**Kick-off: foldable toy camera quadcopter**

Our toy range needs a foldable camera quadcopter for beginners, who fly indoors and on calm, dry days and hit walls. We assemble it on our own line with hand screwdrivers and seasonal staff, so parts should fit one way round only. Volume is 200,000 a year, and the aim is a factory cost of US$15, battery included.

**Size and mass**
- Take-off mass 120 g.
- In flight, propellers turning: within 340 x 340 mm.
- Folded, propellers on: into our 210 x 170 x 75 mm carry case.

**Flight**
- 3.7 V supply. At that voltage, full thrust is at least 1.25 times the weight.
- At least 5 minutes of hover.
- It notices a wall 0.4 m away on any of its four sides.

**Camera**
- 720p picture to a phone.
- Set by hand from level to at least 70 degrees down, and at least 2 mm off the floor at every setting.

**Handling**
- A child folds each arm with no more than 8 N at its end. No arm may fold in flight.
- The battery comes out without tools and charges away from the aircraft, through the micro USB type B cable we already pack (5 V, 500 mA).
- A damaged propeller is changed with a small screwdriver.

**Safety**
- EN 62115 for electric toys.
- A blocked rotor stops the motors within 0.5 s.
- The power button stops them even if the software hangs.

## Design

## What four rotors must lift

The pieces add up to more than the target: body 54 g, battery 23 g, camera 1.4 g, four arms at 11.1 g and four rotors at 3.4 g make about 136 g. I size the drive for 138 g, so each rotor hovers at 34.5 g. The brief's 1.25 then asks 43 g of each rotor at 3.7 V.

## Large slow propellers, geared

The simplest drive is a small propeller straight on a brushed motor. The power spent on moving air rises as the propeller shrinks: at 34.5 g a 65 mm propeller needs about 2.2 W for the air alone, a 140 mm one about 1.0 W. Five minutes on a light cell calls for the large one.

It turns at about 4,100 rpm in hover and takes 4.3 N mm. An 8.5 x 20 mm coreless motor gives 1 N mm at 1.5 A, so it needs a gear. Eight teeth on 44 at module 0.4 give 5.5 to 1, and 1 x 5.5 x 0.9 = 4.95 N mm. At 2 A the motor's 1.4 N mm becomes 6.9 N mm, which carries the rotor to about 5,200 rpm on a full cell.

Brushless motors would last longer, but each needs a three-phase stage of six transistors, against one transistor for a brushed motor. The cost aim decides for brushed.

Propellers of 165 mm on a 175 mm pattern would fill the flight limit. Stowed at the same folded rotor positions and blade angles, they need about 174 mm of the case's 170, and at the rear the left and right blades would already meet over the middle. I keep 140 mm on a pattern of 160 x 150 mm, with almost 10 mm between the closest tips.

## Where the arms fold

Pivots close to the hull look neat. For a folded pod of 12.3 mm radius to clear the flank, such a pivot stands about 37 mm from the middle, and the arm is then 51 mm long. Folded, the front and rear pods on one side would run past each other and collide.

So the pivots move out to the ends of four fixed stubs, 49 mm from the middle, and the arms shrink to 37 mm. They fold through 125 degrees. Front and rear rotors then lie 36 mm apart, which leaves 11 mm between pods 24.6 mm across.

## A hinge that clicks and passes wires

Each stub is a fork of the lower body. The arm's 12.8 mm root bore turns on a 12.6 mm journal, and its walls meet the fork as end stops. A full-thrust 0.54 N at 37 mm tips the arm with 20 N mm. The journal is short, so a lug on the arm also runs in the stub's cover, about 9 mm higher. Each place then carries about 2 N.

An acetal click ring slides on two posts and is pressed on two teeth in the arm's root. It also goes on upside down, where notches in one face only would miss the teeth, so both faces have them. The wave washer is compressed 0.23 mm at 40 N/mm, which is 9 N, and 0.25 mm more over a tooth makes 19 N. One of its three waves can sink 0.05 mm into an upper notch, which takes off about 0.7 N. With 40 degree flanks, 5.5 mm mean radius and a friction of 0.15, on the posts and under the arm too, leaving the notch takes about 210 N mm, or 5.7 N at the rotor. A friction of 0.2 would make it 8.3 N. The rotor's reaction is only 7 N mm, so it cannot fold the arm. A nose-first wall hit can, from about 210 / 31 = 6.8 N backward on a front rotor.

The motor leads rise through the middle of the hinge, so no wire shows outside.

## Holding the gear centres

Motor socket and both rotor bushes sit in one moulding, the arm. Two crush ribs press the can against a web, and that web sets the 10.43 mm centres. The 2 mm shaft runs in bronze bushes whose middles are 19.6 mm apart; a steel washer takes the thrust. A propeller of the wrong hand can tip the aircraft over at take-off, so a 3 mm hexagon drives one hand and a 2.7 mm square the other. The square's socket is 2.78 mm wide, too narrow for the hexagon, and the hexagon's socket takes no square over 2.25 mm. One M1.6 screw holds each propeller.

## Seeing walls over the blades

Sensors in the hull would need a place and a lead on each of the four sides, but the camera fills the nose and the battery the tail. A fixed turret puts four infrared emitters and receivers on a board whose top is 6 mm above the propeller hubs. A turning sensor would need another drive. Each emitter stands in an opaque cell of the hood, so its light has no direct way to a receiver from inside. The lower tub is polycarbonate that passes infrared and forms all four windows.

## Camera and battery

The camera hangs in a nose notch on two trunnions, and rubber rings hold its setting. It tilts 80 degrees. Its lens collar comes closest to the floor at about 60 degrees, with 3.2 mm left.

The 650 mAh cell slides in from the tail in its own case, with charger, fuse and protection, so it charges outside. Full throttle draws 4 x 2 + 0.4 = 8.4 A. The connector has two 7 A blades a pole. Bevelled lower edges let the case in one way up only.

## Materials and tools at 200,000 a year

Injection moulding suits this volume, and it asks for even thin walls and draft.

- **Shells, arms and cups:** ABS, 0.9 to 0.95 mm thick. The canopy and stub covers are sprayed red.
- **Windows and turret tub:** polycarbonate.
- **Propellers:** polypropylene, which bends in a collision.
- **Main gear, click ring and pivot disc:** acetal.
- **Pinion:** brass, turned, hobbed and reamed.
- **Rotor shafts:** headed from steel wire with a hexagon or a square, then drilled and tapped.

The arm and its cup are symmetrical about their length, so one tool for each serves all four corners. That helps the cost aim, and there are no front and rear cups to swap.

Motors, bushes, wave washers, connectors, cell, camera and Wi-Fi modules and all 38 screws are bought.

## Order on the line

1. Bushes, motor, shaft and gear go into each arm, and the cup closes it. The arm then runs in one of two cradles. Each takes one shaft head, on a one-way bearing, so a shaft that was put in with the wrong motor stalls there.
2. Wi-Fi board, lamps, camera and nose block go into the lower body.
3. Arms drop on their journals, followed by ring, washer, disc and cover.
4. The flight board is screwed down and the leads are plugged in.
5. The turret's lead has a long loop, so it is plugged in with the canopy beside the body. Six screws from below close the shell.
6. Propellers and battery come last, and they are also what the user replaces.

Pegs and offset screws fix the direction of the turret's neck, tub and board. The lamps' plug has five pins, one of them free, so it can't enter the Wi-Fi board's socket of four. If the Wi-Fi plug is pushed into the wider socket, the lamps' plug is left over.

## Check against the brief

- **Volume:** not shown. One tool each must give 800,000 arms and cups a year, so cavities and cycle times have to be worked out.
- **Cost:** not costed. Brushed motors and the shared arm serve it, but parts and labour must be priced against US$15 before release.
- **Hand screwdrivers:** missed in part. Bushes, motors and gears are pressed in, the cell's leads are soldered and the battery's lid is welded, so I ask the buyer for a press, a soldering iron and an ultrasonic welder.
- **Mass 120 g:** missed, at about 136 g. The 16 g too many are almost a third of the body, whose walls are thin already, and leaving out both the turret (about 7 g) and the camera with its Wi-Fi board (3 g) would not save them. So I ask the buyer: may it weigh 136 g?
- **Flight outline:** met, 300 x 290 mm of 340 x 340.
- **Folded size:** met, about 188 x 155 x 68 mm of 210 x 170 x 75 with the blades nested.
- **Supply 3.7 V:** met, one cell.
- **Thrust:** to be tested. About 49 g a rotor at 3.7 V gives 4 x 49 / 138 = 1.4.
- **Hover:** to be tested. 0.65 Ah / (4 x 1.35 + 0.4 A) is 6.7 minutes to empty, 5.4 on 80 % of the charge.
- **Walls at 0.4 m:** to be tested.
- **720p picture:** to be tested. The bought camera module gives 720p, and the Wi-Fi module has to pass it on.
- **Camera tilt and floor gap:** met, 80 degrees (at least 70) and 3.2 mm (at least 2).
- **Folding force:** to be tested, about 5.7 N at a friction of 0.15, but 8.3 N at 0.2, so the click needs flatter flanks to keep to 8 N.
- **No folding in flight:** open. The click holds over 20 times the rotor's reaction, but the force of a wall hit has to be worked out. If it folds an arm, the hinge needs a lock.
- **Battery and charging:** removal met, with two finger latches. Charging is to be tested: the case has the notch for a micro USB type B socket, and the charger must keep to 500 mA.
- **Propeller change:** met, one screw.
- **Blocked rotor:** to be tested. A current shunt for each motor lets the controller stop all four.
- **Power button:** to be tested. It pulls the controller's reset, so the motor gates fall low without software.
- **EN 62115:** to be tested.
- **One way round:** missed in part. Turret, flight board, battery, propellers and the lamps' plug are keyed, one cup serves all four arms, and the click ring works either way up. That costs a second shaft. But both shafts fit every arm, and only the cradles find one that sits with the wrong motor. Both motor types also fit every socket, so an arm can still get into the wrong corner. Motors are told apart by lead colour, and closed arms also by their shaft heads. The plugs of the two motor types must get a key. A three-pin plug is 7.8 mm wide and doesn't pass the click ring's 7 mm opening, so a second plug for 2 A that does has to be found.

Two weak spots remain. A stub probably begins to yield at about 9 N on the rotor, so a hard fall on one pod can damage it; the ribs under it must become deeper. The motor connectors are rated at 2 A, which is what full throttle takes, so they have no margin: they need a higher rating, or the controller a lower current limit.

The model that follows doesn't have the key of the motor plugs yet. I hold its release for that key, because with an arm in the wrong corner the aircraft can't hold its heading, and for the costing, the force of a wall hit and the buyer's answers on the mass and the line's extra tools.

design.py (build123d, millimetres) builds the pieces and their assembly, and ends with product, the parts list, where each made piece names the folder of its shop programs. Its other words: bodies: what moves as one, the first standing still; joins: how the copies of a body hold; joints: a tree, each at 0 in the pose drawn; stops: copies that meet at the end of a range; couples: gears, screws, belts and cables; followers: pushed along until they touch; cables: drawn only; order: each copy with the way it comes from, and how far; show: about six seconds of the product at work; bends: pressed aside as the other moves; limbs: a latch, tab or flap that bends as part of its piece; yearly: how many are made in a year; spec: the ratings, loads, sizes and flows of such a product; drives: what moves each axis; tools: tool points with their payload; balances: it walks, flies, swims or balances. Part 1 of 3:

FILE: design.py
"""Foldable toy camera quadcopter with an obstacle turret. The nose points to -y; the origin lies on the floor under the middle of the rotor pattern."""
from functools import cache
from math import acos, atan2, cos, degrees, dist, hypot, pi, radians, sin, tan

from build123d import *


# Layout
ROTOR_X, ROTOR_Y = 80, 75
SWEEP = 33  # open arms, from the x axis
ARM_L = 37  # fold pivot to rotor
FOLD = 125
PIVOT_X, PIVOT_Y = ROTOR_X - ARM_L * cos(radians(SWEEP)), ROTOR_Y - ARM_L * sin(radians(SWEEP))
CORNERS = {"front left": (-1, -1), "front right": (1, -1), "rear left": (-1, 1), "rear right": (1, 1)}
BLADE_ANGLE = {"front left": -57, "front right": 59, "rear left": 50, "rear right": -50}
SPLIT = 25  # seam between the black and the red mouldings
WALL, BODY_WALL, CLEAR_WALL = 0.95, 0.9, 1.1  # ABS, ABS of the two shells and the battery, and polycarbonate
DRAFT, RIB_DRAFT = 1, 0.55

# Self-tapping screws: thread, head, head height, pilot hole, clearance hole
SMALL_D, SMALL_HEAD, SMALL_HEAD_H, SMALL_PILOT, SMALL_CLEAR = 1.4, 2.7, 1.16, 1.1, 1.6
BODY_D, BODY_HEAD, BODY_HEAD_H, BODY_PILOT, BODY_CLEAR = 1.7, 3.2, 1.41, 1.35, 1.9
CLEAR_PILOT = 1.2  # polycarbonate cracks round a tighter hole
SCREW_L, SHORT_SCREW_L, LONG_SCREW_L = 5, 4, 6
KEY_D = 1.6  # pegs that clock a part

# Lower body: right half of its outline (x, y, corner radius) at the seam, the knuckle and the belly
NOSE_Y, TAIL_Y = -68, 69
RIM = [(13.6, NOSE_Y, 6), (26.2, -58.2, 4), (29.1, -35, 60), (30.7, -11, 3), (26.9, -4.5, -3), (24.7, TAIL_Y, 14)]
KNUCKLE = [(12.6, -67.3, 6), (24.6, -53.8, 4), (28.2, -35, 60), (29.7, -11.3, 3), (26.1, -5, -3), (24, 68.4, 13.5)]
BELLY = [(11.8, -62.6, 5), (20, -51.5, 4), (22, -35, 60), (22.6, -12, 3), (21.2, -5.5, -3), (20.5, 67.6, 6)]
KNUCKLE_Z, BELLY_Z = 14, 7
FLOOR_Z = BELLY_Z + BODY_WALL
CHEEK_BUMP, CHEEK_BUMP_D, CHEEK_BUMP_Z = (16.6, -64.2), 6.6, 17.5
FEET, FOOT_W, FOOT_L = [(15, -37), (10, 45)], 4.4, 6  # they keep the tilted camera 3 off the floor
VENTS_Y, VENT_L, VENT_W = (-41.5, -34, -26, -22, -18, -14, -10), 24, 2.6
SIDE_VENTS, SIDE_VENT_L = [(16.5, -44.5), (18.6, -25), (18, -9), (17.8, 0.5), (17.8, 13.5), (17.8, 21.5), (17.7, 33), (17.7, 42), (17.7, 59)], 6.5
BAY_WINDOWS, BAY_WINDOW_W = [(9, 26), (32.5, 16), (57.6, 14.4)], 24.6  # middle and length; they cool the battery
BODY_SCREWS = [(8.2, -46.8), (24, -17), (18.4, 51.6)]
FRAMES, BRIDGE_Z, BRIDGE_TOP_Z = [(-30, 19), (27.2, 14.9), (51.6, 14.9)], 19.4, 22.3  # y, and half the opening under the bridge
RAMP_X, RAMP_Y, GUIDE_Y, GUIDE_TOP_Z, BAY_RAIL_Z, BAY_STOP_Z = 9, 61, 61, 15, 10, 10.5  # what leads the battery in and stops it
CORNER_POSTS = [(25.6, -52.3), (24.2, 51.8)]  # where the stubs' outer walls meet the body
WELL_D, WELL_OD, WELL_SEAT_Z, WELL_TOP_Z, SPIGOT_D, SPIGOT_Z = 3.6, 5.4, 26.3, 28.7, 3.2, 27.5
LAMP, LAMP_Z, LAMP_SLOT_Z = (18.4, -51.5), 23.5, 12

# Canopy: y, top of the side, bevel's width, top of the bevel, half width of the raised middle, foot and top of its crease, crown
CANOPY = [
    (NOSE_Y, 26.2, 1.2, 27.2, 12, 27.3, 27.4, 27.5),
    (-66.5, 26.4, 1.6, 27.6, 12, 27.8, 28.3, 28.5),
    (-62, 26.8, 1.7, 28.3, 12, 29.4, 30.2, 30.4),
    (-56, 27.6, 1.3, 29.7, 12.1, 31.4, 32.4, 32.7),
    (-48, 29.8, 1.5, 32, 12.6, 33.7, 34.7, 35),
    (-40, 30.9, 1.7, 33.3, 13.7, 35.3, 36, 36.5),
    (-31, 31.3, 2, 33.9, 15.4, 36.2, 36.5, 37.2),
    (-22.5, 31.2, 2.4, 34.2, 15.5, 36.6, 36.75, 37.3),
    (-18.5, 30.6, 7, 35.7, 15, 36.75, 36.85, 37.3),
    (-12, 29.2, 9.6, 36.5, 14, 36.9, 36.95, 37.3),
    (-3, 30.4, 6.6, 36.6, 14, 36.9, 36.95, 37.3),
    (40, 30.6, 5.9, 36.6, 13, 36.9, 36.95, 37.3),
    (54, 30.6, 6, 36.5, 12, 36.8, 36.85, 37.2),
    (60, 30.4, 6.4, 36.2, 11, 36.55, 36.65, 37.1),
    (64, 30, 5.4, 35, 9, 35.65, 35.85, 36.5),
    (67, 28.8, 4.2, 32.7, 7, 33.7, 34, 34.7),
    (TAIL_Y, 27, 2.6, 28.8, 4.5, 29.7, 30, 30.5),
]
SIDE_LEAN, END_LEAN, CREASE_W = 0.06, 0.05, 1.5
WINDOW = [(13.5, -64, 1.1), (23.8, -55.6, 4), (25.7, -38.3, 2.5), (19.6, -38.4, 3), (15.6, -51, 40)]
WINDOW_FLANGE, WINDOW_T, PANE_T = 0.8, 2.3, 1.35
BUTTON_Y, BUTTON_D, BUTTON_Z, BUTTON_FLANGE_Z, BUTTON_COLLAR_Z, BUTTON_TOP_Z, BUTTON_TRAVEL = 7, 6, 28.8, 33.5, 35.2, 37.8, 0.25
BUTTON_GAP = 0.6  # between flange and collar, so that the canopy never presses the switch

# Stubs and their red covers, about the fold pivot; +y is the side that the arm folds to
STUB_Z, STUB_R, COVER_TOP_Z, COVER_BEVEL, COVER_END_X = 15.95, 9.25, 28.7, 1.5, 24
STUB_FLOOR_Z, COVER_ROOF_Z = STUB_Z + 0.95, COVER_TOP_Z - WALL
STUB = [(0, 0, STUB_R), (-38, 8.2, 3), (-38, -8.2, 3)]
COVER_SCREW, COVER_SEAT_Z, COVER_BOSS_Z, COVER_BOSS_D, COVER_PEG, COVER_PEG_D = (-10, -6.6), 22.4, 23.4, 3.1, (-17.4, 7.3), 2.4
JOURNAL_R, JOURNAL_Z, THRUST_R, GUIDE_Z = 6.3, 18.1, 7.4, 26.2
KEEL_R, KEEL_T, KEEL_H, KEEL_X, KEEL_RUN = 6.5, 1.2, 3, -24, 12  # ribs under the pivot's floor
POST_PITCH, POST_D, DISC_T, DISC_R = 2.8, 3, 1.2, 6.25
WAVE_OD, WAVE_ID, WAVE_T, WAVE_H, WAVE_FREE = 12.6, 10, 0.2, 0.95, 1.18  # at 40 N/mm it presses with 9 N, and with 19 N over a tooth
RING_T, CLICK_H, CLICK_TOP, CLICK_SLOPE, CLICK_LIFT = 1.8, 0.35, 0.8, 40, 0.25  # the arm's two teeth lift the click ring
CLICK_ANGLE = degrees((CLICK_H - CLICK_LIFT) / tan(radians(CLICK_SLOPE)) / DISC_R)  # at a stop the tooth is still so far up its notch's flank

# Arm, from the fold pivot along +x
ARM_Z, ARM_TOP_Z, BEAM_W, ROOT_R, ROOT_BORE_R, WEB_Z, WEB_TOP_Z, WEB_HOLE_R = 17, 24.7, 11.4, 7.5, 6.4, 19.2, 20.2, 4.7
RING_Z = WEB_TOP_Z + CLICK_H - CLICK_LIFT
DISC_Z = RING_Z + RING_T + WAVE_H
SHOULDER_R, SHOULDER_ANGLE, LUG_ANGLE, LUG_R, LUG_TOP_Z = 9, 48, 38, 8.1, 27.4
POD_R, DECK_Z, HUMP_Z, HUMP_BEVEL, TOWER_D, TOWER_FOOT_D = 12.3, 31.5, 39.6, 1.7, 7.4, 6.2
POD_END_X, COLLAR_T = ARM_L - 19.4, 0.6
POD = [(ARM_L, 0, POD_R), (POD_END_X + 4, 4, 4), (POD_END_X + 4, -4, 4)]
CUP_Z, CUP_RIBS_X = 12.2, (20.4, 23.2, 29.4, 32.2)  # underside
CUP_SCREW, CUP_SEAT_Z = (26.2, 6.8), 15.9

# Drive: one spur stage of module 0.4
MODULE, PINION_TEETH, GEAR_TEETH, SHIFT, BACKLASH, MESH_PLAY = 0.4, 8, 44, 0.3, 0.07, 0.03
MOTOR_X = ARM_L - MODULE * (PINION_TEETH + GEAR_TEETH) / 2 - MESH_PLAY
MOTOR_D, MOTOR_L, MOTOR_SHAFT, MOTOR_SHAFT_L, MOTOR_Z, SOCKET_Z = 8.5, 20, 1, 5, 16.8, 18.2
MOTOR_CRUSH, MOTOR_RIB_X = 0.025, -1.6  # two ribs press the can against the web of the tower
HUMP = [(ARM_L, 0, TOWER_D / 2 - 0.2), (MOTOR_X, 0, 5.6), (MOTOR_X - 3.2, 0, 4.1), (MOTOR_X, 0, 5.6)]
HUMP_SLOTS_X, HUMP_SLOT_W = (24.1, 26.5, 28.9, 31.3), 1.1
PINION_Z, PINION_L, PINION_BORE = 13.5, 2.4, 0.985
GEAR_Z, GEAR_RIM_Z, GEAR_FACE, GEAR_WEB_D, GEAR_HUB_D, GEAR_HUB_L = 13.5, 0.2, 2, 14.4, 4.2, 4
GEAR_HUB_Z = 0.3  # the hub's lower end carries the gate's mark, and stands back from the pod's floor
SHAFT_D, SHAFT_PLAY, SHAFT_END_D, SHAFT_TOP_Z = 2, 0.04, 1.8, 45.3
HEX_HEAD, SQUARE_HEAD = (6, 3), (4, 2.7)  # sides and width across flats; neither goes into the other's propeller
BUSH_OD, BUSH_L, BUSH_PRESS, LOWER_BUSH_Z = 4, 2, 0.02, 18.05  # 0.5 % of strain in the seats; the shaft has 0.3 of end play
SHAFT_HEAD_Z = HUMP_Z + 0.05
HUB_SCREW_D, HUB_SCREW_L, HUB_TAP_DEPTH, HUB_DRILL_DEPTH = 1.6, 4, 3.6, 5

# Propeller: radius, height of the leading edge, trailing edge's y and height, camber, thickness
PROP_R, HUB_D, HUB_FOOT_D, HUB_Z, HUB_WAIST_Z, HUB_TOP_Z, HUB_RECESS_D, HUB_SEAT_Z = 70, 8.2, 6, 40, 47.5, 52, 4.9, 46.5
LEADING_Y = 5.5
BLADE = [(0, 50.3, -13, 41.2, 1.3, 1.3), (15, 50.2, -12.6, 41.6, 1.3, 1.1), (30, 49.9, -10.6, 43.2, 1.05, 0.95), (50, 49.4, -7.9, 45.3, 0.75, 0.85), (PROP_R + 2, 48.8, -5, 47.4, 0.45, 0.8)]
BLADE_PLAN = [(2, -2.5, 0.2), (14.6, -12.6, 2.5), (PROP_R - 0.3, -5.2, 3.6), (PROP_R + 0.3, LEADING_Y, 3.6), (14, LEADING_Y, 30), (1, 3.7, 0.2)]
BLADE_EDGE = 0.8

# Nose block and camera
BLOCK_W, BLOCK_Y, BLOCK_Z, BLOCK_SLOTS, BLOCK_SLOT_W, BLOCK_SLOT_PITCH, BLOCK_SLOT_Z = 20.2, -69.4, 13.3, 5, 1.9, 3.8, (14.6, 23.6)
NOTCH_W, NOTCH_Y, CHEEK_Z = 20.2, -50.8, 23.9
CAMERA_Y, CAMERA_Z, CAMERA_W, CAMERA_H, TRUNNION_D, COLLAR_X, TRUNNION_X, TILT = -58.5, 10.1, 17.2, 11, 3, 9.3, 11.4, 80
SENSOR_W, SENSOR_H, LENS_D, CAMERA_PEG_X = 6.5, 4.45, 5, 6.1
TAB_Z, TAB_L = (1.9, 3), 8.6  # the camera's stop tabs, from its axis
WIFI_Y, WIFI_W, WIFI_L, WIFI_T, WIFI_SLOT_H = -37.2, 18, 23, 0.8, 7  # the module stands across the body, its socket at the top

# Turret, about its own axis
TURRET_Y, NECK_D, NECK_Z, NECK_SHOULDER_Z, STEM_D, STEM_Z = -15, 26, 36.5, 44.5, 14.4, 47
TURRET_WALL = 1.05
HEAD_W, HEAD_Z, HEAD_TOP_Z, HEAD_R = 25, 53.5, 67.5, 4.5
HEAD_SPLIT_Z = (HEAD_Z + HEAD_TOP_Z) / 2
EAR_L, EAR_Z, EAR_T, BEZEL_W, BEZEL_R, BEZEL_T, EYE_D = 15, (55.8, 63.2), 1.2, 15.8, 5, 1.1, 9.4
NECK_SCREW, STEM_SCREW, NECK_KEY, STEM_KEY, BOARD_KEY = (8.2, -3), (3.9, -1.2), (0, 10.9), (3.6, 3.6), (-8.8, 8.8)  # keys and offset screws let each part fit one way round only
HEAD_SCREW, HEAD_SEAT_Z, TURRET_BOARD_Z, TURRET_BOARD_W = (7.7, 8.8), 56.3, 57.5, 22.2
EMITTER, RECEIVER, SHROUD_W, SHROUD_Y, SHROUD_T = (3.3, 8.2), (-3.6, 8.6), 5.9, 5.7, 1.25  # behind the rear window, and alike behind the others

# Battery and flight board
CASE_W, CASE_FRONT_Y, CASE_STEP_Y, CASE_TAIL_W, CASE_TAIL_Y, CASE_TAIL_R, CASE_TOP_Z, CASE_WALL = 29, -6, 53.6, 21, 70, 2, 18.2, BODY_WALL
CASE_Z, BAY_W, CASE_VENT_Y, CASE_VENT_PITCH = FLOOR_Z, CASE_W + 0.2, 61.5, 3.6
CASE_KEY, TAIL_GAP = 2.4, 0.8  # the case's bevelled lower edges run on the bay's rails, so it enters one way up only
CELL_T, CELL_W, CELL_L, CELL_Y, THERMISTOR = 8, 25, 40, 12, (0, 24)
LATCH_Z, LATCH_TOP_Z, LATCH_X, LATCH_T, BARB_Y, BARB, BARB_PLAY, GRIP_Y = 10.5, 17.8, 12.6, 1.7, 65.4, 0.8, 0.3, 73
LATCH_ROOT_R, LATCH_GAP, LATCH_LUG_Y, LATCH_LUG_L = 0.8, 1.4, 67.9, 0.9  # a pinched latch stops with its lug on the case's tail
CELL_TOP_Z = CASE_Z + CASE_WALL + CELL_T
BOARD_T, CHARGE_BOARD_W, CHARGE_BOARD_L, CHARGE_BOARD_Z = 0.8, 26.8, 14, 13.1
CHARGE_BOARD_Y = CASE_FRONT_Y + CASE_WALL + 0.1 + CHARGE_BOARD_L / 2
BOARD_W, BOARD_L, BOARD_Z, BOARD_SCREW = 40, 52, 21.5, (17, BUTTON_Y)
BOARD_TOP_Z, BOARD_POST = BOARD_Z + BOARD_T, (15.9, -21)
# Blade battery connector of 2.5 pitch, two blades a pole
HEADER_X, HEADER_W, HEADER_L, HEADER_PIN_Y, HEADER_HOLE, RECEPTACLE_L, RECEPTACLE_H = 6.8, 10.6, 5, -10.3, 1, 6.5, 5
KNIFE_PITCH, KNIFE_T, KNIFE_H, KNIFE_L = 2.5, 0.6, 3, 4.5
KNIVES_X = [KNIFE_PITCH * (k - 1.5) for k in range(4)]
MOTOR_SOCKET, MOTOR_PLUG_Z = (13.8, 25.2), 2.9  # middle of the socket's mouth
LAMP_SOCKET_X, WIFI_SOCKET_X, SIGNAL_PLUG_Z, PLUG_OUT, SWITCH_H, PLUNGER_D = -4.4, 4.4, 1.4, 2, 9.5, 3.5
BAROMETER, FOAM_W, FOAM_T, ANTENNA = (-13.5, -3), 7, 4, (18.6, -8.5)
CELL_PADS_X, CELL_PADS_Y, CELL_HOLE, THERMISTOR_PADS_X, THERMISTOR_PADS_Y = (-4.5, 4.5), 5, 1.2, (-0.9, 0.9), 5.2
TURRET_PADS_Y = (-2.4, -0.8, 0.8, 2.4)

BASE = (Align.CENTER, Align.CENTER, Align.MIN)


# ---------------------------------------------------------------- outlines and drafted features

def discs(corners):
    """The circles that round a counter-clockwise polygon of (x, y, radius); a negative radius marks an inside corner."""
    out = []
    for before, (x, y, r), after in zip(corners[-1:] + corners, corners, corners[1:] + corners[:1]):
        a, b = (Vector(x, y) - Vector(before[:2])).normalized(), (Vector(after[:2]) - Vector(x, y)).normalized()
        centre = Vector(x, y) + Vector(-a.Y - b.Y, a.X + b.X) * (r / (1 + a.dot(b)))
        out.append((centre.X, centre.Y, r))
    return out


def belt(circles, z=0, inset=0):
    """The outline of tangents and arcs that runs counter-clockwise round circles (x, y, radius)."""
    circles = [(x, y, r - inset) for x, y, r in circles]
    normals = [atan2(b[1] - a[1], b[0] - a[0]) - acos((a[2] - b[2]) / dist(a[:2], b[:2])) for a, b in zip(circles, circles[1:] + circles[:1])]
    on = lambda c, angle: Vector(c[0] + c[2] * cos(angle), c[1] + c[2] * sin(angle), z)
    edges = []
    for k, c in enumerate(circles):
        start, end = normals[k - 1], normals[k]
        turn = (end - start) % (2 * pi) if c[2] > 0 else -((start - end) % (2 * pi))
        edges += [Edge.make_three_point_arc(on(c, start), on(c, start + turn / 2), on(c, end)), Edge.make_line(on(c, end), on(circles[(k + 1) % len(circles)], end))]
    return Wire(edges)


def both_sides(half):
    return discs(half + [(-x, y, r) for x, y, r in reversed(half)])


def rounded_square(width, length, radius, y=0):
    return [(sx * (width / 2 - radius), y + sy * (length / 2 - radius), radius) for sx, sy in ((1, -1), (1, 1), (-1, 1), (-1, -1))]


def pairs(*places):
    return [(side * x, y) for x, y in places for side in (-1, 1)]


def lean(height, draft=DRAFT):
    return abs(height) * tan(radians(draft))


def drafted(circles, z0, z1, inset=0, draft=DRAFT):
    """An extrusion of a belt that narrows from z0 toward z1."""
    return Solid.make_loft([belt(circles, z0, inset), belt(circles, z1, inset + lean(z1 - z0, draft))], ruled=True)


def rib(x0, x1, y0, y1, z0, z1, draft=RIB_DRAFT):
    """A block that narrows from z0 toward z1; with a negative draft it widens."""
    level = lambda z, d: Wire.make_polygon([(x0 + d, y0 + d, z), (x1 - d, y0 + d, z), (x1 - d, y1 - d, z), (x0 + d, y1 - d, z)])
    return Solid.make_loft([level(z0, 0), level(z1, lean(z1 - z0, draft))], ruled=True)


def tapered(corners, z0, z1, draft=RIB_DRAFT):
    """An extrusion of a polygon that narrows from z0 toward z1; with a negative draft it widens."""
    start = Wire.make_polygon([(x, y, z0) for x, y in corners])
    return Solid.make_loft([start, Pos(0, 0, z1 - z0) * start.offset_2d(-lean(z1 - z0, draft), Kind.INTERSECTION)], ruled=True)


def polar(r, angle, aside=0):
    """The point r out at an angle, and so far to the left of that line."""
    return r * cos(radians(angle)) - aside * sin(radians(angle)), r * sin(radians(angle)) + aside * cos(radians(angle))


def pin(d, z0, z1, draft=RIB_DRAFT, at=(0, 0)):
    """A round boss or core pin, d across at z0, that narrows toward z1; with a negative draft it widens."""
    plane = Plane((*at, z0), x_dir=(1, 0, 0), z_dir=(0, 0, 1 if z1 > z0 else -1))
    return Solid.make_cone(d / 2, d / 2 - lean(z1 - z0, draft), abs(z1 - z0), plane) if draft else Solid.make_cylinder(d / 2, abs(z1 - z0), plane)


def top_edges(part):
    return part.edges().group_by(Axis.Z)[-1]


def bottom_edges(part):
    return part.edges().group_by(Axis.Z)[0]


def pivot(corner):
    """The frame of an open arm."""
    sx, sy = CORNERS[corner]
    return Location((sx * PIVOT_X, sy * PIVOT_Y, 0), degrees(atan2(sy * sin(radians(SWEEP)), sx * cos(radians(SWEEP)))))


def hand(corner):
    """1 where the arm folds counter-clockwise and its propeller turns clockwise."""
    return -CORNERS[corner][0] * CORNERS[corner][1]


def at_stubs(shape):
    """A stub's feature at all four corners."""
    return [pivot(c) * (shape if hand(c) > 0 else shape.mirror(Plane.XZ)) for c in CORNERS]


def left_and_right(shape):
    return [shape, shape.mirror(Plane.YZ)]


# ---------------------------------------------------------------- canopy

def smooth(table, at):
    """The row of a table at a value of its first column, on curves that never overshoot."""
    k = max(0, min(sum(row[0] <= at for row in table) - 1, len(table) - 2))
    rate = lambda i, c: (table[i + 1][c] - table[i][c]) / (table[i + 1][0] - table[i][0])

    def slope(i, c):
        p, q = rate(max(i - 1, 0), c), rate(min(i, len(table) - 2), c)
        return 2 * p * q / (p + q) if p * q > 0 else 0

    h = table[k + 1][0] - table[k][0]
    t = (at - table[k][0]) / h
    return [(1 + 2 * t) * (1 - t) ** 2 * table[k][c] + t * (1 - t) ** 2 * h * slope(k, c) + t * t * (3 - 2 * t) * table[k + 1][c] + t * t * (t - 1) * h * slope(k + 1, c) for c in range(1, len(table[0]))]


@cache
def rim_table():
    """(y, half width) along the seam."""
    points = {(round(p.Y, 3), round(p.X, 3)) for e in belt(both_sides(RIM)).edges() for p in e.positions([k / 12 for k in range(13)]) if p.X > 11}
    return sorted(dict(sorted(points)).items())


def canopy_corners(y):
    """The corners (x, z) of the canopy's right half at y, from the seam to the crown."""
    side_z, bevel_w, bevel_z, middle, foot_z, crease_z, crown_z = smooth(CANOPY, y)
    width = smooth(rim_table(), y)[0]
    edge = width - bevel_w
    middle = min(middle, edge - 2 * CREASE_W)
    panel = ((edge + middle + CREASE_W) / 2, bevel_z + 0.62 * (foot_z - bevel_z))
    return [(width, SPLIT), (width - SIDE_LEAN * (side_z - SPLIT), side_z), (edge, bevel_z), panel, (middle + CREASE_W, foot_z), (middle, crease_z), (0, 2 * crown_z - crease_z)]


def canopy_section(y, wall):
    """The canopy's section at y, a wall's thickness inside its skin, with rounded corners; it runs on below the seam."""
    near = [(canopy_corners(y + wall * sin(radians(a))), wall * cos(radians(a))) for a in (range(-90, 91, 15) if wall else [0])]
    inward = [(1.05, 0), (1.05, 0.65), (0.6, 1.05), (0.45, 1), (0.45, 1), (0.45, 1), (0, 1)]
    half = [(min(row[k][0] - t * kx for row, t in near), min(row[k][1] - t * kz for row, t in near)) for k, (kx, kz) in enumerate(inward)]
    under = 2 + wall
    half[0] = (half[0][0] + SIDE_LEAN * under, SPLIT - under)
    points = [Vector(x, y * (1 - END_LEAN * (z - SPLIT) / TAIL_Y), z) for x, z in half + [(-x, z) for x, z in half[-2::-1]]]
    shares = [(0.25, 0.36), (0.3, 0.25), (0.7, 0.8), (0.15, 0.3), (0.3, 0.05), (0.9, 0.9)]  # how much of its two sides each corner's round takes
    shares += [share[::-1] for share in shares[-2::-1]]
    edges, last = [], points[0]
    for before, corner, after, (a, b) in zip(points, points[1:], points[2:], shares):
        start, end = corner + (before - corner) * a, corner + (after - corner) * b
        edges += [Edge.make_line(last, start), Edge.make_bezier(start, corner, end)]
        last = end
    return Wire(edges + [Edge.make_line(last, points[-1]), Edge.make_line(points[-1], points[0])])


@cache
def canopy_form(wall=0.0):
    """The canopy's skin, or what lies a wall inside it, lofted through sections that stand closer where the shape turns."""
    y0, y1 = NOSE_Y + wall + 0.1, TAIL_Y - wall - 0.1
    run, last = [(0, y0)], canopy_corners(y0 - wall)
    for k in range(1, 401):
        y = y0 + (y1 - y0) * k / 400
        now = canopy_corners(y + wall * (k / 200 - 1))
        run.append((run[-1][0] + hypot((y1 - y0) / 400, 0.8 * max(dist(a, b) for a, b in zip(last[:3], now[:3]))), y))
        last = now
    return Solid.make_loft([canopy_section(smooth(run, run[-1][0] * k / 63)[0], wall) for k in range(64)])


def cover_notches():
    return at_stubs(drafted(STUB, SPLIT - 1, COVER_TOP_Z + 0.05, -0.15))


def neck_seat():
    return pin(NECK_D + 0.2, NECK_Z, NECK_Z + 3, 0, (0, TURRET_Y))


def roof_over(at):
    """The plane that touches the canopy's inner skin over a place."""
    hit, normal = max(canopy_form(BODY_WALL).find_intersection_points(Axis((*at, 50), (0, 0, -1))), key=lambda found: found[0].Z)
    return Plane(hit, z_dir=normal)


def make_canopy():
    with BuildPart() as canopy:
        add(canopy_form())
        add(canopy_form(BODY_WALL), mode=Mode.SUBTRACT)
        split(bisect_by=Plane.XY.offset(SPLIT))
        add(cover_notches(), mode=Mode.SUBTRACT)
        add(left_and_right(drafted(discs(WINDOW), SPLIT + 1, 40, 0, 0)), mode=Mode.SUBTRACT)
        # seat of the turret, with its screws, the hole of the neck's key and the way for its plug
        add(pin(NECK_D + 2, NECK_Z - BODY_WALL, NECK_Z + 0.1, 0, (0, TURRET_Y)))
        add(neck_seat(), mode=Mode.SUBTRACT)
        with BuildSketch(Plane.XY.offset(NECK_Z)):
            with Locations((0, TURRET_Y)):
                RectangleRounded(11, 17, 3)
                with Locations(*pairs(NECK_SCREW)):
                    Circle(SMALL_CLEAR / 2)
                with Locations(NECK_KEY):
                    Circle(KEY_D / 2 + 0.1)
        extrude(amount=-3, mode=Mode.SUBTRACT)
        # collar that finds and guides the power button
        add(pin(BUTTON_D + 2.4, BUTTON_COLLAR_Z, NECK_Z, 0, (0, BUTTON_Y)))
        add([pin(BUTTON_D + 0.3, BUTTON_Z, 40, 0, (0, BUTTON_Y)), pin(BUTTON_D + 1.1, BUTTON_COLLAR_Z, BUTTON_COLLAR_Z + 0.8, 30, (0, BUTTON_Y))], mode=Mode.SUBTRACT)
        # short screw bosses, cored to the roof so that it doesn't sink; their ends enter the lower body's wells
        for at in pairs(*BODY_SCREWS):
            add(pin(SPIGOT_D, SPIGOT_Z, 39, -RIB_DRAFT, at) & canopy_form(BODY_WALL / 2))
            add(pin(BODY_PILOT + 0.05, SPIGOT_Z, 39, at=at).split(roof_over(at).offset(0.1), Keep.BOTTOM), mode=Mode.SUBTRACT)
    return canopy.part


def make_window_right():
    with BuildPart() as window:
        add(canopy_form() & drafted(discs(WINDOW), SPLIT, 40, 0.08, 0))
        add(canopy_form(BODY_WALL) & Pos(-0.3 - WINDOW_FLANGE, 0) * drafted(discs(WINDOW), SPLIT - 1, 40, -WINDOW_FLANGE, 0))  # glued under the canopy
        add(Pos(0, 0, -WINDOW_T) * canopy_form(), mode=Mode.SUBTRACT)
        add(Pos(0, 0, -PANE_T) * canopy_form() & Pos(-0.3, 0) * drafted(discs(WINDOW), SPLIT, 40, 1, 0), mode=Mode.SUBTRACT)
    return window.part


def make_window_left():
    with BuildPart() as window:
        add(make_window_right())
        mirror(about=Plane.YZ, mode=Mode.REPLACE)
    return window.part


def make_power_button():
    """A cap that is pushed on the switch's plunger, so it stays there while the canopy is lowered over it; then the collar over its flange keeps it in."""
    seat_z = BOARD_TOP_Z + SWITCH_H
    with BuildPart() as button:
        add(pin(BUTTON_D, BUTTON_FLANGE_Z, BUTTON_TOP_Z))
        fillet(top_edges(button), 0.6)
        add([pin(BUTTON_D + 2, BUTTON_FLANGE_Z, BUTTON_COLLAR_Z - BUTTON_GAP, 0), pin(BUTTON_D - 0.2, BUTTON_FLANGE_Z, BUTTON_Z)])
        add([pin(PLUNGER_D - 0.02, BUTTON_Z, seat_z, 0), pin(PLUNGER_D + 0.3, BUTTON_Z, BUTTON_Z + 0.5, 20), pin(PLUNGER_D - 0.4, seat_z, BUTTON_TOP_Z - 1.2)], mode=Mode.SUBTRACT)
    return button.part


# ---------------------------------------------------------------- lower body

@cache
def hull(wall=0.0):
    """The lower body's skin, or what lies a wall inside it."""
    levels = [(BELLY, BELLY_Z + wall, 0.55 * wall + 0.3 * bool(wall)), (KNUCKLE, KNUCKLE_Z + 0.4 * wall, wall), (RIM, SPLIT, wall)]
    return Solid.make_loft([belt(both_sides(half), z, inset) for half, z, inset in levels], ruled=True)


def fork_gap():
    """What the arm sweeps between its two stops: open, its shoulder meets the end of the side wall; folded, its beam meets the ribs."""
    plan = [(0, 0), polar(14, -SHOULDER_ANGLE), (12, 14), polar(17, FOLD), polar(17, FOLD, BEAM_W / 2), polar(5, FOLD, BEAM_W / 2)]
    return tapered(plan, STUB_FLOOR_Z, SPLIT + 1, -RIB_DRAFT)


def cover_well():
    return pin(SMALL_HEAD + 0.3, COVER_SEAT_Z, STUB_Z - 1, -RIB_DRAFT, COVER_SCREW)


def stub_room():
    return drafted(STUB, SPLIT + 1, STUB_FLOOR_Z, BODY_WALL + 0.22, RIB_DRAFT)


def keel():
    """A rib under a stub, which runs round below the journal and out toward the hull on both sides, with a cross rib under the pivot."""
    foot, top = STUB_Z - KEEL_H, STUB_Z + 0.3
    plan = [(0, 0, KEEL_R), (KEEL_X - 3, KEEL_R - 2, 2), (KEEL_X - 3, 1, 2)]  # one side leans in, past the cover's screw well
    with BuildPart() as ribs:
        add(drafted(plan, top, foot))
        add(drafted(plan, top, foot, KEEL_T, -DRAFT), mode=Mode.SUBTRACT)
        add(rib(1, 1 + KEEL_T, -KEEL_R + 0.8, KEEL_R - 0.8, top, foot, DRAFT))
        split(bisect_by=Plane((KEEL_X + KEEL_RUN, 0, foot), z_dir=(KEEL_H, 0, KEEL_RUN)))
    return ribs.part


def stub():
    """A fork for one arm: floor, side walls that are its stops, the journal and the posts of the pivot disc."""
    with BuildPart() as fork:
        add(drafted(STUB, SPLIT, STUB_Z, 0.2, RIB_DRAFT))
        fillet(bottom_edges(fork), 0.9)
        add(keel())
        add(stub_room(), mode=Mode.SUBTRACT)
        # ribbed wall that the folded arm meets
        wall = [Rot(0, 0, FOLD) * rib(7.5, 18, BEAM_W / 2 + 0.7, BEAM_W / 2 + 1.9, STUB_FLOOR_Z - 0.5, SPLIT)]
        wall += [Rot(0, 0, FOLD) * rib(x, x + width, BEAM_W / 2 - 0.5, BEAM_W / 2 + 1.2, STUB_FLOOR_Z - 0.5, SPLIT) for x, width in ((7.5, 1.2), (9.7, 1.2), (11.9, 1.2), (14.1, 3))]
        # the cover's screw well and the socket of its peg, each against a side wall
        wall += [pin(d + 2.1, SPLIT - 0.1, STUB_FLOOR_Z - 0.5, -RIB_DRAFT, at) for d, at in ((COVER_BOSS_D, COVER_SCREW), (COVER_PEG_D, COVER_PEG))]
        add([piece & drafted(STUB, SPLIT + 1, STUB_Z, 0.7, 0) for piece in wall])
        add([fork_gap(), cover_well(), pin(SMALL_CLEAR, COVER_SEAT_Z, COVER_BOSS_Z, 0, COVER_SCREW)], mode=Mode.SUBTRACT)
        add([pin(COVER_BOSS_D + 0.15, COVER_BOSS_Z, SPLIT, 0, COVER_SCREW), pin(COVER_PEG_D + 0.15, SPLIT, STUB_FLOOR_Z, at=COVER_PEG)], mode=Mode.SUBTRACT)
        add([pin(2 * THRUST_R, STUB_FLOOR_Z, ARM_Z, 0), pin(2 * JOURNAL_R, STUB_FLOOR_Z, JOURNAL_Z, 0)])
        chamfer(fork.edges().filter_by_position(Axis.Z, JOURNAL_Z - 0.01, JOURNAL_Z + 0.01), 0.3)
        add(pin(2 * (JOURNAL_R - BODY_WALL), STUB_FLOOR_Z, JOURNAL_Z, 0), mode=Mode.SUBTRACT)
        with PolarLocations(POST_PITCH, 2, FOLD / 2 + 90):
            add([pin(POST_D, DISC_Z, STUB_FLOOR_Z, -RIB_DRAFT), rib(0, JOURNAL_R - POST_PITCH - 0.7, -1.1, 1.1, STUB_FLOOR_Z, JOURNAL_Z, 0)])
            add(pin(SMALL_PILOT + 0.05, DISC_Z, STUB_FLOOR_Z), mode=Mode.SUBTRACT)
    return fork.part


def camera_notch():
    return rib(-NOTCH_W / 2, NOTCH_W / 2, NOSE_Y - 4, NOTCH_Y, BELLY_Z - 0.5, SPLIT + 1, -RIB_DRAFT)


def battery_way():
    return rib(-BAY_W / 2, BAY_W / 2, CASE_STEP_Y, TAIL_Y + 4, FLOOR_Z, SPLIT + 1, -RIB_DRAFT)


def screw_wells():
    return [pin(WELL_D, WELL_SEAT_Z, 0, -RIB_DRAFT, at) for at in pairs(*BODY_SCREWS)]


def bridge_ways():
    """The room under each frame's bridge, which the mould forms through a slot in the belly."""
    x, y = BODY_SCREWS[0]
    return [rib(-half, half, y - 1.3, y + 1.3, BELLY_Z - 1, BRIDGE_Z) for y, half in (*FRAMES, (y, x - WELL_OD / 2 - 0.4))]


def under_ramps():
    """The room under the two ramps that press an entering battery down to the rear bridge; the mould forms it through the bay's last window."""
    y = FRAMES[2][0] + 0.6
    slope = Plane((0, y, BRIDGE_Z), z_dir=(0, BRIDGE_Z - SPLIT + 1, RAMP_Y - y))
    return left_and_right(rib(RAMP_X - 1.2, RAMP_X + 1.2, y, RAMP_Y + 0.6, BELLY_Z - 1, SPLIT).split(slope, Keep.BOTTOM))


def battery_rail():
    """The bevel in a lower corner of the bay, from the mouth to the rear frame."""
    x, size = BAY_W / 2, CASE_KEY - 0.2
    with BuildPart() as rail:
        with BuildSketch(Plane.XZ.offset(-TAIL_Y)):
            Polygon((x - size + 0.1, FLOOR_Z - 0.3), (x + 0.7, FLOOR_Z - 0.3), (x + 0.7, FLOOR_Z + size), (x, FLOOR_Z + size), (x - size + 0.1, FLOOR_Z + 0.1), align=None)
        extrude(amount=TAIL_Y - FRAMES[2][0] - 1.5)
    return rail.part & hull(BODY_WALL / 2)


def hollows():
    """Cores of the feet and of the two bumps beside the nose."""
    feet = [rib(x - FOOT_W / 2 + BODY_WALL, x + FOOT_W / 2 - BODY_WALL, y - FOOT_L / 2 + BODY_WALL, y + FOOT_L / 2 - BODY_WALL, BODY_WALL, FLOOR_Z + 0.5, -3) for x, y in pairs(*FEET)]
    under_canopy = drafted(both_sides(RIM), SPLIT + 1, CHEEK_BUMP_Z, 0.1)
    return feet + [pin(CHEEK_BUMP_D - 2.6, SPLIT + 1, CHEEK_BUMP_Z + 2.4, DRAFT, at) & under_canopy for at in pairs(CHEEK_BUMP)]


def make_lower_body():
    with BuildPart() as bump:
        add(pin(CHEEK_BUMP_D, SPLIT, CHEEK_BUMP_Z, DRAFT, CHEEK_BUMP))
        fillet(bottom_edges(bump), 2.4)
    with BuildPart() as fittings:  # all that stands inside
        # battery bay with its end stop, and the posts of the flight board
        add(left_and_right(rib(BAY_W / 2, BAY_W / 2 + 1.1, CASE_FRONT_Y - 1.1, FRAMES[1][0] - 1.3, BELLY_Z, BAY_RAIL_Z)))
        add(left_and_right(rib(BAY_W / 2 - 0.5, BAY_W / 2 + 1.1, CASE_STEP_Y, GUIDE_Y, BELLY_Z, GUIDE_TOP_Z)))
        add(rib(-BAY_W / 2 - 0.5, BAY_W / 2 + 0.5, CASE_FRONT_Y - 1.05, CASE_FRONT_Y, FLOOR_Z - 0.1, BAY_STOP_Z))
        add([pin(2, BOARD_Z, BELLY_Z, -RIB_DRAFT, at) for at in pairs(BOARD_POST)])
        add(left_and_right(rib(BAY_W / 2 - 1, BAY_W / 2 + 1.6, BARB_Y + BARB_PLAY, TAIL_Y, LATCH_Z, SPLIT)))  # the latches catch behind these
        add(left_and_right(rib(BAY_W / 2 - 1, BAY_W / 2 + 1.6, BARB_Y + BARB_PLAY, TAIL_Y, BELLY_Z, LATCH_Z, 0)))
        add([pin(3.3, BOARD_Z, BELLY_Z, -RIB_DRAFT, at) for at in pairs(BOARD_SCREW)])
        # cheeks and back wall of the camera's notch
        add(left_and_right(rib(NOTCH_W / 2 - 1, NOTCH_W / 2 + 1.4, NOSE_Y, NOTCH_Y + 1.3, BELLY_Z, CHEEK_Z)))
        add(rib(-NOTCH_W / 2, NOTCH_W / 2, NOTCH_Y - 1, NOTCH_Y + 1.25, BELLY_Z, CAMERA_Z + TAB_Z[0]))
        # slotted posts of the Wi-Fi module
        add(left_and_right(rib(WIFI_L / 2 - 1, WIFI_L / 2 + 1.2, WIFI_Y - 1.5, WIFI_Y + 1.5, BELLY_Z, FLOOR_Z + WIFI_SLOT_H)))
        # frames tie the side walls of each stub to those of its twin; the rear two also keep the battery down
        for y, half in FRAMES:
            saddle = rib(-half - 1, half + 1, y - 2, y + 2, BRIDGE_TOP_Z, SPLIT + 1, -60)
            add(rib(-PIVOT_X, PIVOT_X, y - 0.64, y + 0.64, BELLY_Z, SPLIT) - saddle)
        (x, y), (lamp_x, lamp_y) = BODY_SCREWS[0], LAMP
        add(rib(-x, x, y - 0.64, y + 0.64, BELLY_Z, BRIDGE_TOP_Z))
        add(left_and_right(tapered([(x, y - 0.3), (x, y - 1.8), (lamp_x, lamp_y - 2.8), (lamp_x, lamp_y - 1.3)], BELLY_Z, BRIDGE_TOP_Z)))
        add(left_and_right(tapered([(lamp_x, lamp_y - 0.4), (lamp_x, lamp_y - 1.7), (lamp_x + 10, lamp_y - 0.6), (lamp_x + 10, lamp_y + 0.7)], BELLY_Z, LAMP_Z + 1)))
        add([pin(WELL_OD + 0.4, LAMP_Z + 1, BELLY_Z, -RIB_DRAFT, at) for at in pairs(LAMP)])
        add([pin(2.8, SPLIT - 0.1, BELLY_Z, -RIB_DRAFT, at) for at in pairs(*CORNER_POSTS)])
        add(hull(BODY_WALL / 2), mode=Mode.INTERSECT)
        # screw wells, which rise past the seam to keep the canopy's bosses short
        add([pin(WELL_OD, WELL_TOP_Z, BELLY_Z, -RIB_DRAFT, at) & (hull(BODY_WALL / 2) + pin(2 * WELL_OD, SPLIT - 1, WELL_TOP_Z, 0, at)) for at in pairs(*BODY_SCREWS)])
    with BuildPart() as ramp:
        y = FRAMES[2][0]
        add(rib(RAMP_X - 0.55, RAMP_X + 0.55, y, RAMP_Y, BRIDGE_Z, SPLIT - 0.1))
        split(bisect_by=Plane((0, y, BRIDGE_TOP_Z - 0.1), z_dir=(0, 0.3, -1)))
        add(under_ramps(), mode=Mode.SUBTRACT)
    with BuildPart() as body:
        add(hull())
        add(at_stubs(stub_room()), mode=Mode.SUBTRACT)
        add(at_stubs(stub()))
        add(left_and_right(bump.part))
        add([rib(x - FOOT_W / 2, x + FOOT_W / 2, y - FOOT_L / 2, y + FOOT_L / 2, 0, BELLY_Z + 0.5, -3) for x, y in pairs(*FEET)])
        add(hull(BODY_WALL), mode=Mode.SUBTRACT)
        add(fittings.part)
        add([camera_notch(), battery_way(), *screw_wells(), *bridge_ways(), *hollows()], mode=Mode.SUBTRACT)
        add([*left_and_right(ramp.part), *left_and_right(battery_rail())])
        add(rib(-WIFI_L / 2 - 0.1, WIFI_L / 2 + 0.1, WIFI_Y - 0.5, WIFI_Y + 0.5, FLOOR_Z, FLOOR_Z + WIFI_SLOT_H + 1, -RIB_DRAFT), mode=Mode.SUBTRACT)
        with BuildSketch(Plane.YZ):  # seats of the camera's trunnions
            add(Face(belt([(CAMERA_Y, CAMERA_Z, TRUNNION_D / 2 + 0.05), (CAMERA_Y, SPLIT + 1, TRUNNION_D / 2 + 0.25)])))
        extrude(amount=NOTCH_W / 2 + 1.6, both=True, mode=Mode.SUBTRACT)
        for at in pairs(*BODY_SCREWS):
            add([pin(BODY_CLEAR, WELL_SEAT_Z, SPIGOT_Z, 0, at), pin(SPIGOT_D + 0.15, SPIGOT_Z, WELL_TOP_Z, -2, at)], mode=Mode.SUBTRACT)
        add([pin(BODY_PILOT + 0.05, BOARD_Z, BOARD_Z - 8, at=at) for at in pairs(BOARD_SCREW)], mode=Mode.SUBTRACT)
        for x, y in pairs(LAMP):  # the lamp's flange is glued in, and its leads leave through the slot
            add([pin(3.9, LAMP_Z, SPLIT, 0, (x, y)), pin(3.4, LAMP_Z, BELLY_Z, RIB_DRAFT, (x, y)) & hull(BODY_WALL + 0.2), rib(x - 1.2, x + 1.2, y, y + 3.3, LAMP_SLOT_Z, SPLIT, -RIB_DRAFT)], mode=Mode.SUBTRACT)
        with BuildSketch(Plane.XY.offset(BELLY_Z)):
            with Locations(*[(0, y) for y in VENTS_Y]):
                SlotOverall(VENT_L, VENT_W)
            with Locations(*pairs(*SIDE_VENTS)):
                SlotOverall(SIDE_VENT_L, VENT_W + 0.4, rotation=90)
            for y, length in BAY_WINDOWS:
                with Locations((0, y)):
                    RectangleRounded(BAY_WINDOW_W, length, 3)
        extrude(amount=BODY_WALL, mode=Mode.SUBTRACT)
    return body.part


def cover_room():
    with BuildPart() as room:
        add(drafted(STUB, SPLIT - 1, COVER_ROOF_Z, WALL))
        chamfer(top_edges(room), COVER_BEVEL - 0.5)
    return room.part


def make_stub_cover_a():
    """Front right and rear left."""
    with BuildPart() as cover:
        add(drafted(STUB, SPLIT, COVER_TOP_Z))
        chamfer(top_edges(cover), COVER_BEVEL)
        fillet(cover.edges().filter_by_position(Axis.Z, COVER_TOP_Z - COVER_BEVEL - 0.1, COVER_TOP_Z).filter_by(lambda e: e.bounding_box().size.Z < 0.01), 0.8)
        add(cover_room(), mode=Mode.SUBTRACT)
        end = Plane(((COVER_END_X - PIVOT_X) / cos(radians(SWEEP)), 0, SPLIT), z_dir=(cos(radians(SWEEP)), sin(radians(SWEEP)), -0.02))
        split(bisect_by=end)  # it ends under the canopy
        # the arm's lug runs between this guide and the skirt, so the cover is the fork's upper cheek; the leads leave by the gap
        add(pin(2 * JOURNAL_R, COVER_ROOF_Z, GUIDE_Z, 0) - pin(2 * (JOURNAL_R - 1.2), COVER_ROOF_Z, GUIDE_Z, 0) - rib(-STUB_R, 0, -1.6, 1.6, GUIDE_Z, COVER_ROOF_Z, 0))
        add(Rot(0, 0, -LUG_ANGLE) * rib(JOURNAL_R - 0.4, STUB_R - 0.8, -2, -0.1, COVER_ROOF_Z, GUIDE_Z))  # shares the load of the open stop
        # screw boss and peg, with their gussets
        add([pin(COVER_BOSS_D, COVER_ROOF_Z + 0.4, COVER_BOSS_Z, 0, COVER_SCREW), pin(COVER_PEG_D, COVER_ROOF_Z + 0.4, COVER_BOSS_Z, 0, COVER_PEG), pin(COVER_PEG_D, COVER_BOSS_Z, COVER_BOSS_Z - 1.2, 20, COVER_PEG)])
        add([rib(x - 3, x + 3, y - 0.6, y + 0.6, COVER_ROOF_Z + 0.4, SPLIT) for x, y in (COVER_SCREW, COVER_PEG)])
        add(pin(SMALL_PILOT, COVER_BOSS_Z, COVER_ROOF_Z, 0, COVER_SCREW), mode=Mode.SUBTRACT)
    return cover.part


def make_stub_cover_b():
    """Front left and rear right."""
    with BuildPart() as cover:
        add(make_stub_cover_a())
        mirror(about=Plane.XZ, mode=Mode.REPLACE)
    return cover.part


def block_slots():
    return [rib(x - BLOCK_SLOT_W / 2, x + BLOCK_SLOT_W / 2, BLOCK_Y - 1, BLOCK_Y + 2, *BLOCK_SLOT_Z, 0) for x in (BLOCK_SLOT_PITCH * (k - (BLOCK_SLOTS - 1) / 2) for k in range(BLOCK_SLOTS))]


def make_nose_block():
    back, cheek = CAMERA_Y + 3.5, NOTCH_W / 2 + 1.25
    with BuildPart() as block:
        add(rib(-BLOCK_W / 2 - 0.1, BLOCK_W / 2 + 0.1, BLOCK_Y, back, SPLIT, BLOCK_Z))
        fillet(block.edges().filter_by(lambda e: e.bounding_box().size.Z > 5 and e.center().Y < BLOCK_Y + 1), 0.9)
        add(rib(-BLOCK_W / 2 + 1.2, BLOCK_W / 2 - 1.2, BLOCK_Y + 1.3, back + 1, SPLIT, BLOCK_Z, -RIB_DRAFT), mode=Mode.SUBTRACT)
        add(block_slots(), mode=Mode.SUBTRACT)
        # tongues that slide into the cheeks and keep the camera's trunnions down, with their stops
        add(left_and_right(rib(BLOCK_W / 2 - 0.4, cheek + 0.1, CAMERA_Y - TRUNNION_D / 2 - 0.1, CAMERA_Y + TRUNNION_D / 2 + 0.1, SPLIT, CAMERA_Z + TRUNNION_D / 2 + 0.1)))
        add(left_and_right(rib(BLOCK_W / 2 - 0.4, cheek + 0.1, CAMERA_Y - 3, CAMERA_Y + 3, SPLIT, CHEEK_Z)))
        add(rib(-BLOCK_W / 2 - 0.05, BLOCK_W / 2 + 0.05, CAMERA_Y - 3, CAMERA_Y + 3, BLOCK_Z, 0, 0), mode=Mode.SUBTRACT)
        # cross wall that ends the camera's tilt
        reach, tilt = 7, radians(TILT)
        y, z = CAMERA_Y + reach * cos(tilt) - TAB_Z[1] * sin(tilt), CAMERA_Z + reach * sin(tilt) + TAB_Z[1] * cos(tilt)
        add(rib(-BLOCK_W / 2 + 0.6, BLOCK_W / 2 - 0.6, y - WALL, y, z, SPLIT, -RIB_DRAFT))
    return block.part


# ---------------------------------------------------------------- arm and drive

def hump(wall=0.0):
    """The vented hood over the motor's end, or the room in it."""
    with BuildPart() as hood:
        add(drafted(HUMP, DECK_Z - 2, HUMP_Z - wall, wall))
        chamfer(top_edges(hood), HUMP_BEVEL - 0.7 * wall)
    return hood.part


def hump_vents():
    """Slots in the hump's sides and end."""
    sides = [rib(x - HUMP_SLOT_W / 2, x + HUMP_SLOT_W / 2, *sorted((side * 3.2, side * 6.5)), DECK_Z + 0.6, HUMP_Z + 1, -DRAFT) for x in HUMP_SLOTS_X for side in (-1, 1)]
    return sides + [rib(MOTOR_X - 8, MOTOR_X - 6, y - HUMP_SLOT_W / 2, y + HUMP_SLOT_W / 2, DECK_Z + 0.6, HUMP_Z + 1, -DRAFT) for y in (-1.2, 1.2)]


def arm_rooms():
    """What the core forms from below: pod, hump, beam, the root's bore and the way for the leads between them."""
    return [
        drafted(POD, ARM_Z, DECK_Z - WALL, WALL),
        hump(WALL),
        rib(ROOT_R + 0.1, POD_END_X + 3, -BEAM_W / 2 + WALL, BEAM_W / 2 - WALL, ARM_Z, ARM_TOP_Z - WALL, DRAFT),
        pin(2 * ROOT_BORE_R, ARM_Z, WEB_Z, 0),
        rib(0, ROOT_R + 1, -2.4, 2.4, ARM_Z, WEB_Z, 0),
    ]

def click_tooth(reach):
    """A radial tooth with a flat top, standing on z = 0; the click ring's notches have the same section."""
    foot = CLICK_TOP / 2 + (CLICK_H + 0.1) / tan(radians(CLICK_SLOPE))
    with BuildPart() as tooth:
        with BuildSketch(Plane.YZ.offset(WEB_HOLE_R - 0.4)):
            Polygon((-foot, -0.1), (foot, -0.1), (CLICK_TOP / 2, CLICK_H), (-CLICK_TOP / 2, CLICK_H), align=None)
        extrude(amount=reach - WEB_HOLE_R + 0.4)
    return tooth.part


def make_arm():
    axle, motor, (x, y) = (ARM_L, 0), (MOTOR_X, 0), CUP_SCREW
    with BuildPart() as pod:
        add(drafted(POD, ARM_Z, DECK_Z))
        fillet(top_edges(pod), 0.7)
    with BuildPart() as beam:
        add(rib(2, POD_END_X + 3, -BEAM_W / 2, BEAM_W / 2, ARM_Z, ARM_TOP_Z, DRAFT))
        chamfer(top_edges(beam).filter_by(Axis.X), 0.5)
    with BuildPart() as collar:  # blends the beam into the pod
        add(rib(POD_END_X - COLLAR_T, POD_END_X + 3, -BEAM_W / 2 - COLLAR_T, BEAM_W / 2 + COLLAR_T, ARM_Z, ARM_TOP_Z + COLLAR_T, DRAFT))
        fillet([e for e in collar.edges() if e.center().Z > ARM_Z + 1], COLLAR_T - 0.1)
    with BuildPart() as lug:  # runs in the stub's cover and takes the arm's tipping
        with BuildSketch(Plane.XZ.rotated((0, 0, -LUG_ANGLE))):
            Polygon((ROOT_BORE_R, ARM_TOP_Z - 0.5), (LUG_R, ARM_TOP_Z - 0.5), (LUG_R, LUG_TOP_Z - 0.8), (LUG_R - 0.8, LUG_TOP_Z), (ROOT_BORE_R, LUG_TOP_Z), align=None)
        revolve(axis=Axis.Z, revolution_arc=2 * LUG_ANGLE)
    with BuildPart() as fittings:  # tower, the web that sets the gears' centres, two crush ribs and the bosses of the cup's screws
        add([pin(TOWER_FOOT_D, LOWER_BUSH_Z + 0.1, HUMP_Z, -RIB_DRAFT, axle), pin(MOTOR_D + 2.6, HUMP_Z, DECK_Z - WALL, at=motor), rib(MOTOR_X, ARM_L, -0.7, 0.7, HUMP_Z, SOCKET_Z)])
        for side in (-1, 1):
            add(rib(x - 1.5, x + 1.5, *sorted((side * (y - 1.6), side * (y + 3))), DECK_Z, ARM_Z))
            add(rib(MOTOR_X + MOTOR_RIB_X - 0.6, MOTOR_X + MOTOR_RIB_X + 0.6, *sorted((side * 3, side * y)), DECK_Z, SOCKET_Z))
        add(drafted(POD, ARM_Z, DECK_Z - WALL / 2, WALL / 2) + hump(WALL / 2), mode=Mode.INTERSECT)
    with BuildPart() as motor_bore:  # web and ribs grip the can down to its front end, the web ends its way, and its leads come down the slot
        add(pin(MOTOR_D + 0.2, HUMP_Z - WALL, DECK_Z - WALL, -RIB_DRAFT, motor) & (drafted(POD, ARM_Z, DECK_Z) + hump(WALL)))
        add(rib(MOTOR_X - 6.2, MOTOR_X, -1.4, 1.4, ARM_Z, HUMP_Z) & (drafted(POD, ARM_Z, DECK_Z) + hump(WALL)))
        add(rib(MOTOR_X + 2.5, ARM_L, -0.5, 0.5, MOTOR_Z + MOTOR_L, HUMP_Z, -RIB_DRAFT), mode=Mode.SUBTRACT)
        add(rib(MOTOR_X, ARM_L, -0.7, 0.7, HUMP_Z, SOCKET_Z) & pin(2 * MOTOR_D, SOCKET_Z, MOTOR_Z + MOTOR_L, 0, motor), mode=Mode.SUBTRACT)
        add([rib(MOTOR_X + MOTOR_RIB_X - 0.6, MOTOR_X + MOTOR_RIB_X + 0.6, *sorted((side * 3, side * y)), DECK_Z, SOCKET_Z) for side in (-1, 1)], mode=Mode.SUBTRACT)
        seat = (MOTOR_X + MOTOR_CRUSH, 0)
        add([pin(MOTOR_D - 2 * MOTOR_CRUSH, ARM_Z, MOTOR_Z + MOTOR_L, 0, seat), pin(MOTOR_D + 0.5, SOCKET_Z, SOCKET_Z + 0.9, 20, seat)])
    with BuildPart() as arm:
        add([pod.part, beam.part, collar.part, hump(), pin(2 * ROOT_R, ARM_Z, ARM_TOP_Z), lug.part, pin(TOWER_D, DECK_Z - 0.5, HUMP_Z, DRAFT, axle)])
        add(tapered([(0, 0), *(polar(SHOULDER_R, angle) for angle in (-SHOULDER_ANGLE, -35, 35, SHOULDER_ANGLE))], ARM_Z, ARM_TOP_Z))  # the stop's shoulders
        with PolarLocations(ROOT_R - 0.35, 13, 60, 260):  # ribs round the root
            add(pin(1.3, ARM_Z, ARM_TOP_Z))
        add(rib(ARM_L + 2, ARM_L + POD_R - 1, -0.8, 0.8, DECK_Z - 0.2, DECK_Z + 0.4))
        # room of click ring, wave washer and pivot disc, with the two teeth on its floor
        add([*arm_rooms(), pin(2 * ROOT_BORE_R, WEB_TOP_Z, LUG_TOP_Z, -RIB_DRAFT)], mode=Mode.SUBTRACT)
        with Locations((0, 0, WEB_TOP_Z)):
            with PolarLocations(0, 2, 90):
                add(click_tooth(ROOT_BORE_R + 0.3))
        add(pin(2 * WEB_HOLE_R, WEB_Z, WEB_TOP_Z + 1, -DRAFT), mode=Mode.SUBTRACT)
        add(fittings.part)
        add([motor_bore.part, *hump_vents(), *(pin(SMALL_PILOT + 0.05, ARM_Z, ARM_Z + 11, at=(x, side * y)) for side in (-1, 1))], mode=Mode.SUBTRACT)
        # the two bush seats with their lead-ins; the shaft's head and the gear keep the bushes on their shoulders
        add(pin(BUSH_OD - 0.4, LOWER_BUSH_Z, HUMP_Z, at=axle), mode=Mode.SUBTRACT)
        add([pin(BUSH_OD - BUSH_PRESS, z, z + BUSH_L, 0, axle) for z in (LOWER_BUSH_Z, HUMP_Z - BUSH_L)], mode=Mode.SUBTRACT)
        add([pin(BUSH_OD + 0.2, z, z + inward * 0.3, 25, axle) for z, inward in ((LOWER_BUSH_Z + 0.1, 1), (HUMP_Z, -1))], mode=Mode.SUBTRACT)
    return arm.part


def cup_form(wall=0.0):
    """The pod cup's skin, or what lies a wall inside it."""
    with BuildPart() as form:
        add(drafted(POD, ARM_Z, 0, wall))
        split(bisect_by=Plane.XY.offset(CUP_Z + wall))
        fillet(form.faces().filter_by(lambda face: face.normal_at().Z < -0.9).edges(), 1.3 - wall)
    return form.part


def cup_wells():
    return [pin(SMALL_HEAD + 0.3, CUP_SEAT_Z, 0, -RIB_DRAFT, (CUP_SCREW[0], side * CUP_SCREW[1])) for side in (-1, 1)]


def make_pod_cup():
    """Closes the pod and, with its tongue, the beam; it fits all four arms."""
    x, y = CUP_SCREW
    with BuildPart() as fittings:  # screw wells, locating ribs and the rib that keeps the motor up
        add(rib(POD_END_X, MOTOR_X - 2.6, -0.5, 0.5, MOTOR_Z - 0.2, 0, -RIB_DRAFT))
        add([pin(4.9, ARM_Z, 0, -RIB_DRAFT, (x, side * y)) for side in (-1, 1)])
        with Locations((ARM_L, 0)):
            with PolarLocations(0, 3, -80, 240):
                add(rib(POD_R - 2.3, POD_R - 0.3, -0.6, 0.6, 0, ARM_Z))
        add(cup_form(WALL / 2), mode=Mode.INTERSECT)
        with Locations((ARM_L, 0)):
            with PolarLocations(0, 3, -80, 240):
                add(rib(POD_R - 2.15, POD_R - WALL - 0.05, -0.46, 0.46, ARM_Z, ARM_Z + 1.2, 0))
    with BuildPart() as cup:
        add(cup_form())
        for rib_x in CUP_RIBS_X:
            add(rib(rib_x - 0.7, rib_x + 0.7, -POD_R, POD_R, CUP_Z + 0.9, CUP_Z - 1) & drafted(POD, ARM_Z, CUP_Z - 2, 0.6))
        add(cup_form(WALL), mode=Mode.SUBTRACT)
        add(fittings.part)
        add([*cup_wells(), *(pin(SMALL_CLEAR, CUP_SEAT_Z, ARM_Z, 0, (x, side * y)) for side in (-1, 1))], mode=Mode.SUBTRACT)
        add(rib(STUB_R + 0.3, POD_END_X + WALL + 0.1, -BEAM_W / 2 + WALL + 0.1, BEAM_W / 2 - WALL - 0.1, ARM_Z, ARM_Z + 1.1))
        with BuildSketch():  # vents
            with Locations((ARM_L + 0.5, 0)):
                with PolarLocations(6, 4, -75, 200):
                    Circle(2)
            with Locations((MOTOR_X, 0), (ARM_L - 1, 0)):
                Circle(2)
        extrude(amount=ARM_Z, mode=Mode.SUBTRACT)
    return cup.part


def make_pivot_disc():
    """Screwed to the two posts, which stand on the y axis; its rim is the seat of the wave washer."""
    with BuildPart() as disc:
        with BuildSketch():
            Circle(DISC_R)
            SlotOverall(7, 2.2, mode=Mode.SUBTRACT)  # the motor's leads rise through it
            Rectangle(DISC_R + 1, 1, align=(Align.MIN, Align.CENTER), mode=Mode.SUBTRACT)  # and are laid in here
            with PolarLocations(POST_PITCH, 2, 90):
                Circle(SMALL_CLEAR / 2 - 0.05, mode=Mode.SUBTRACT)
        extrude(amount=DISC_T)
    return disc.part
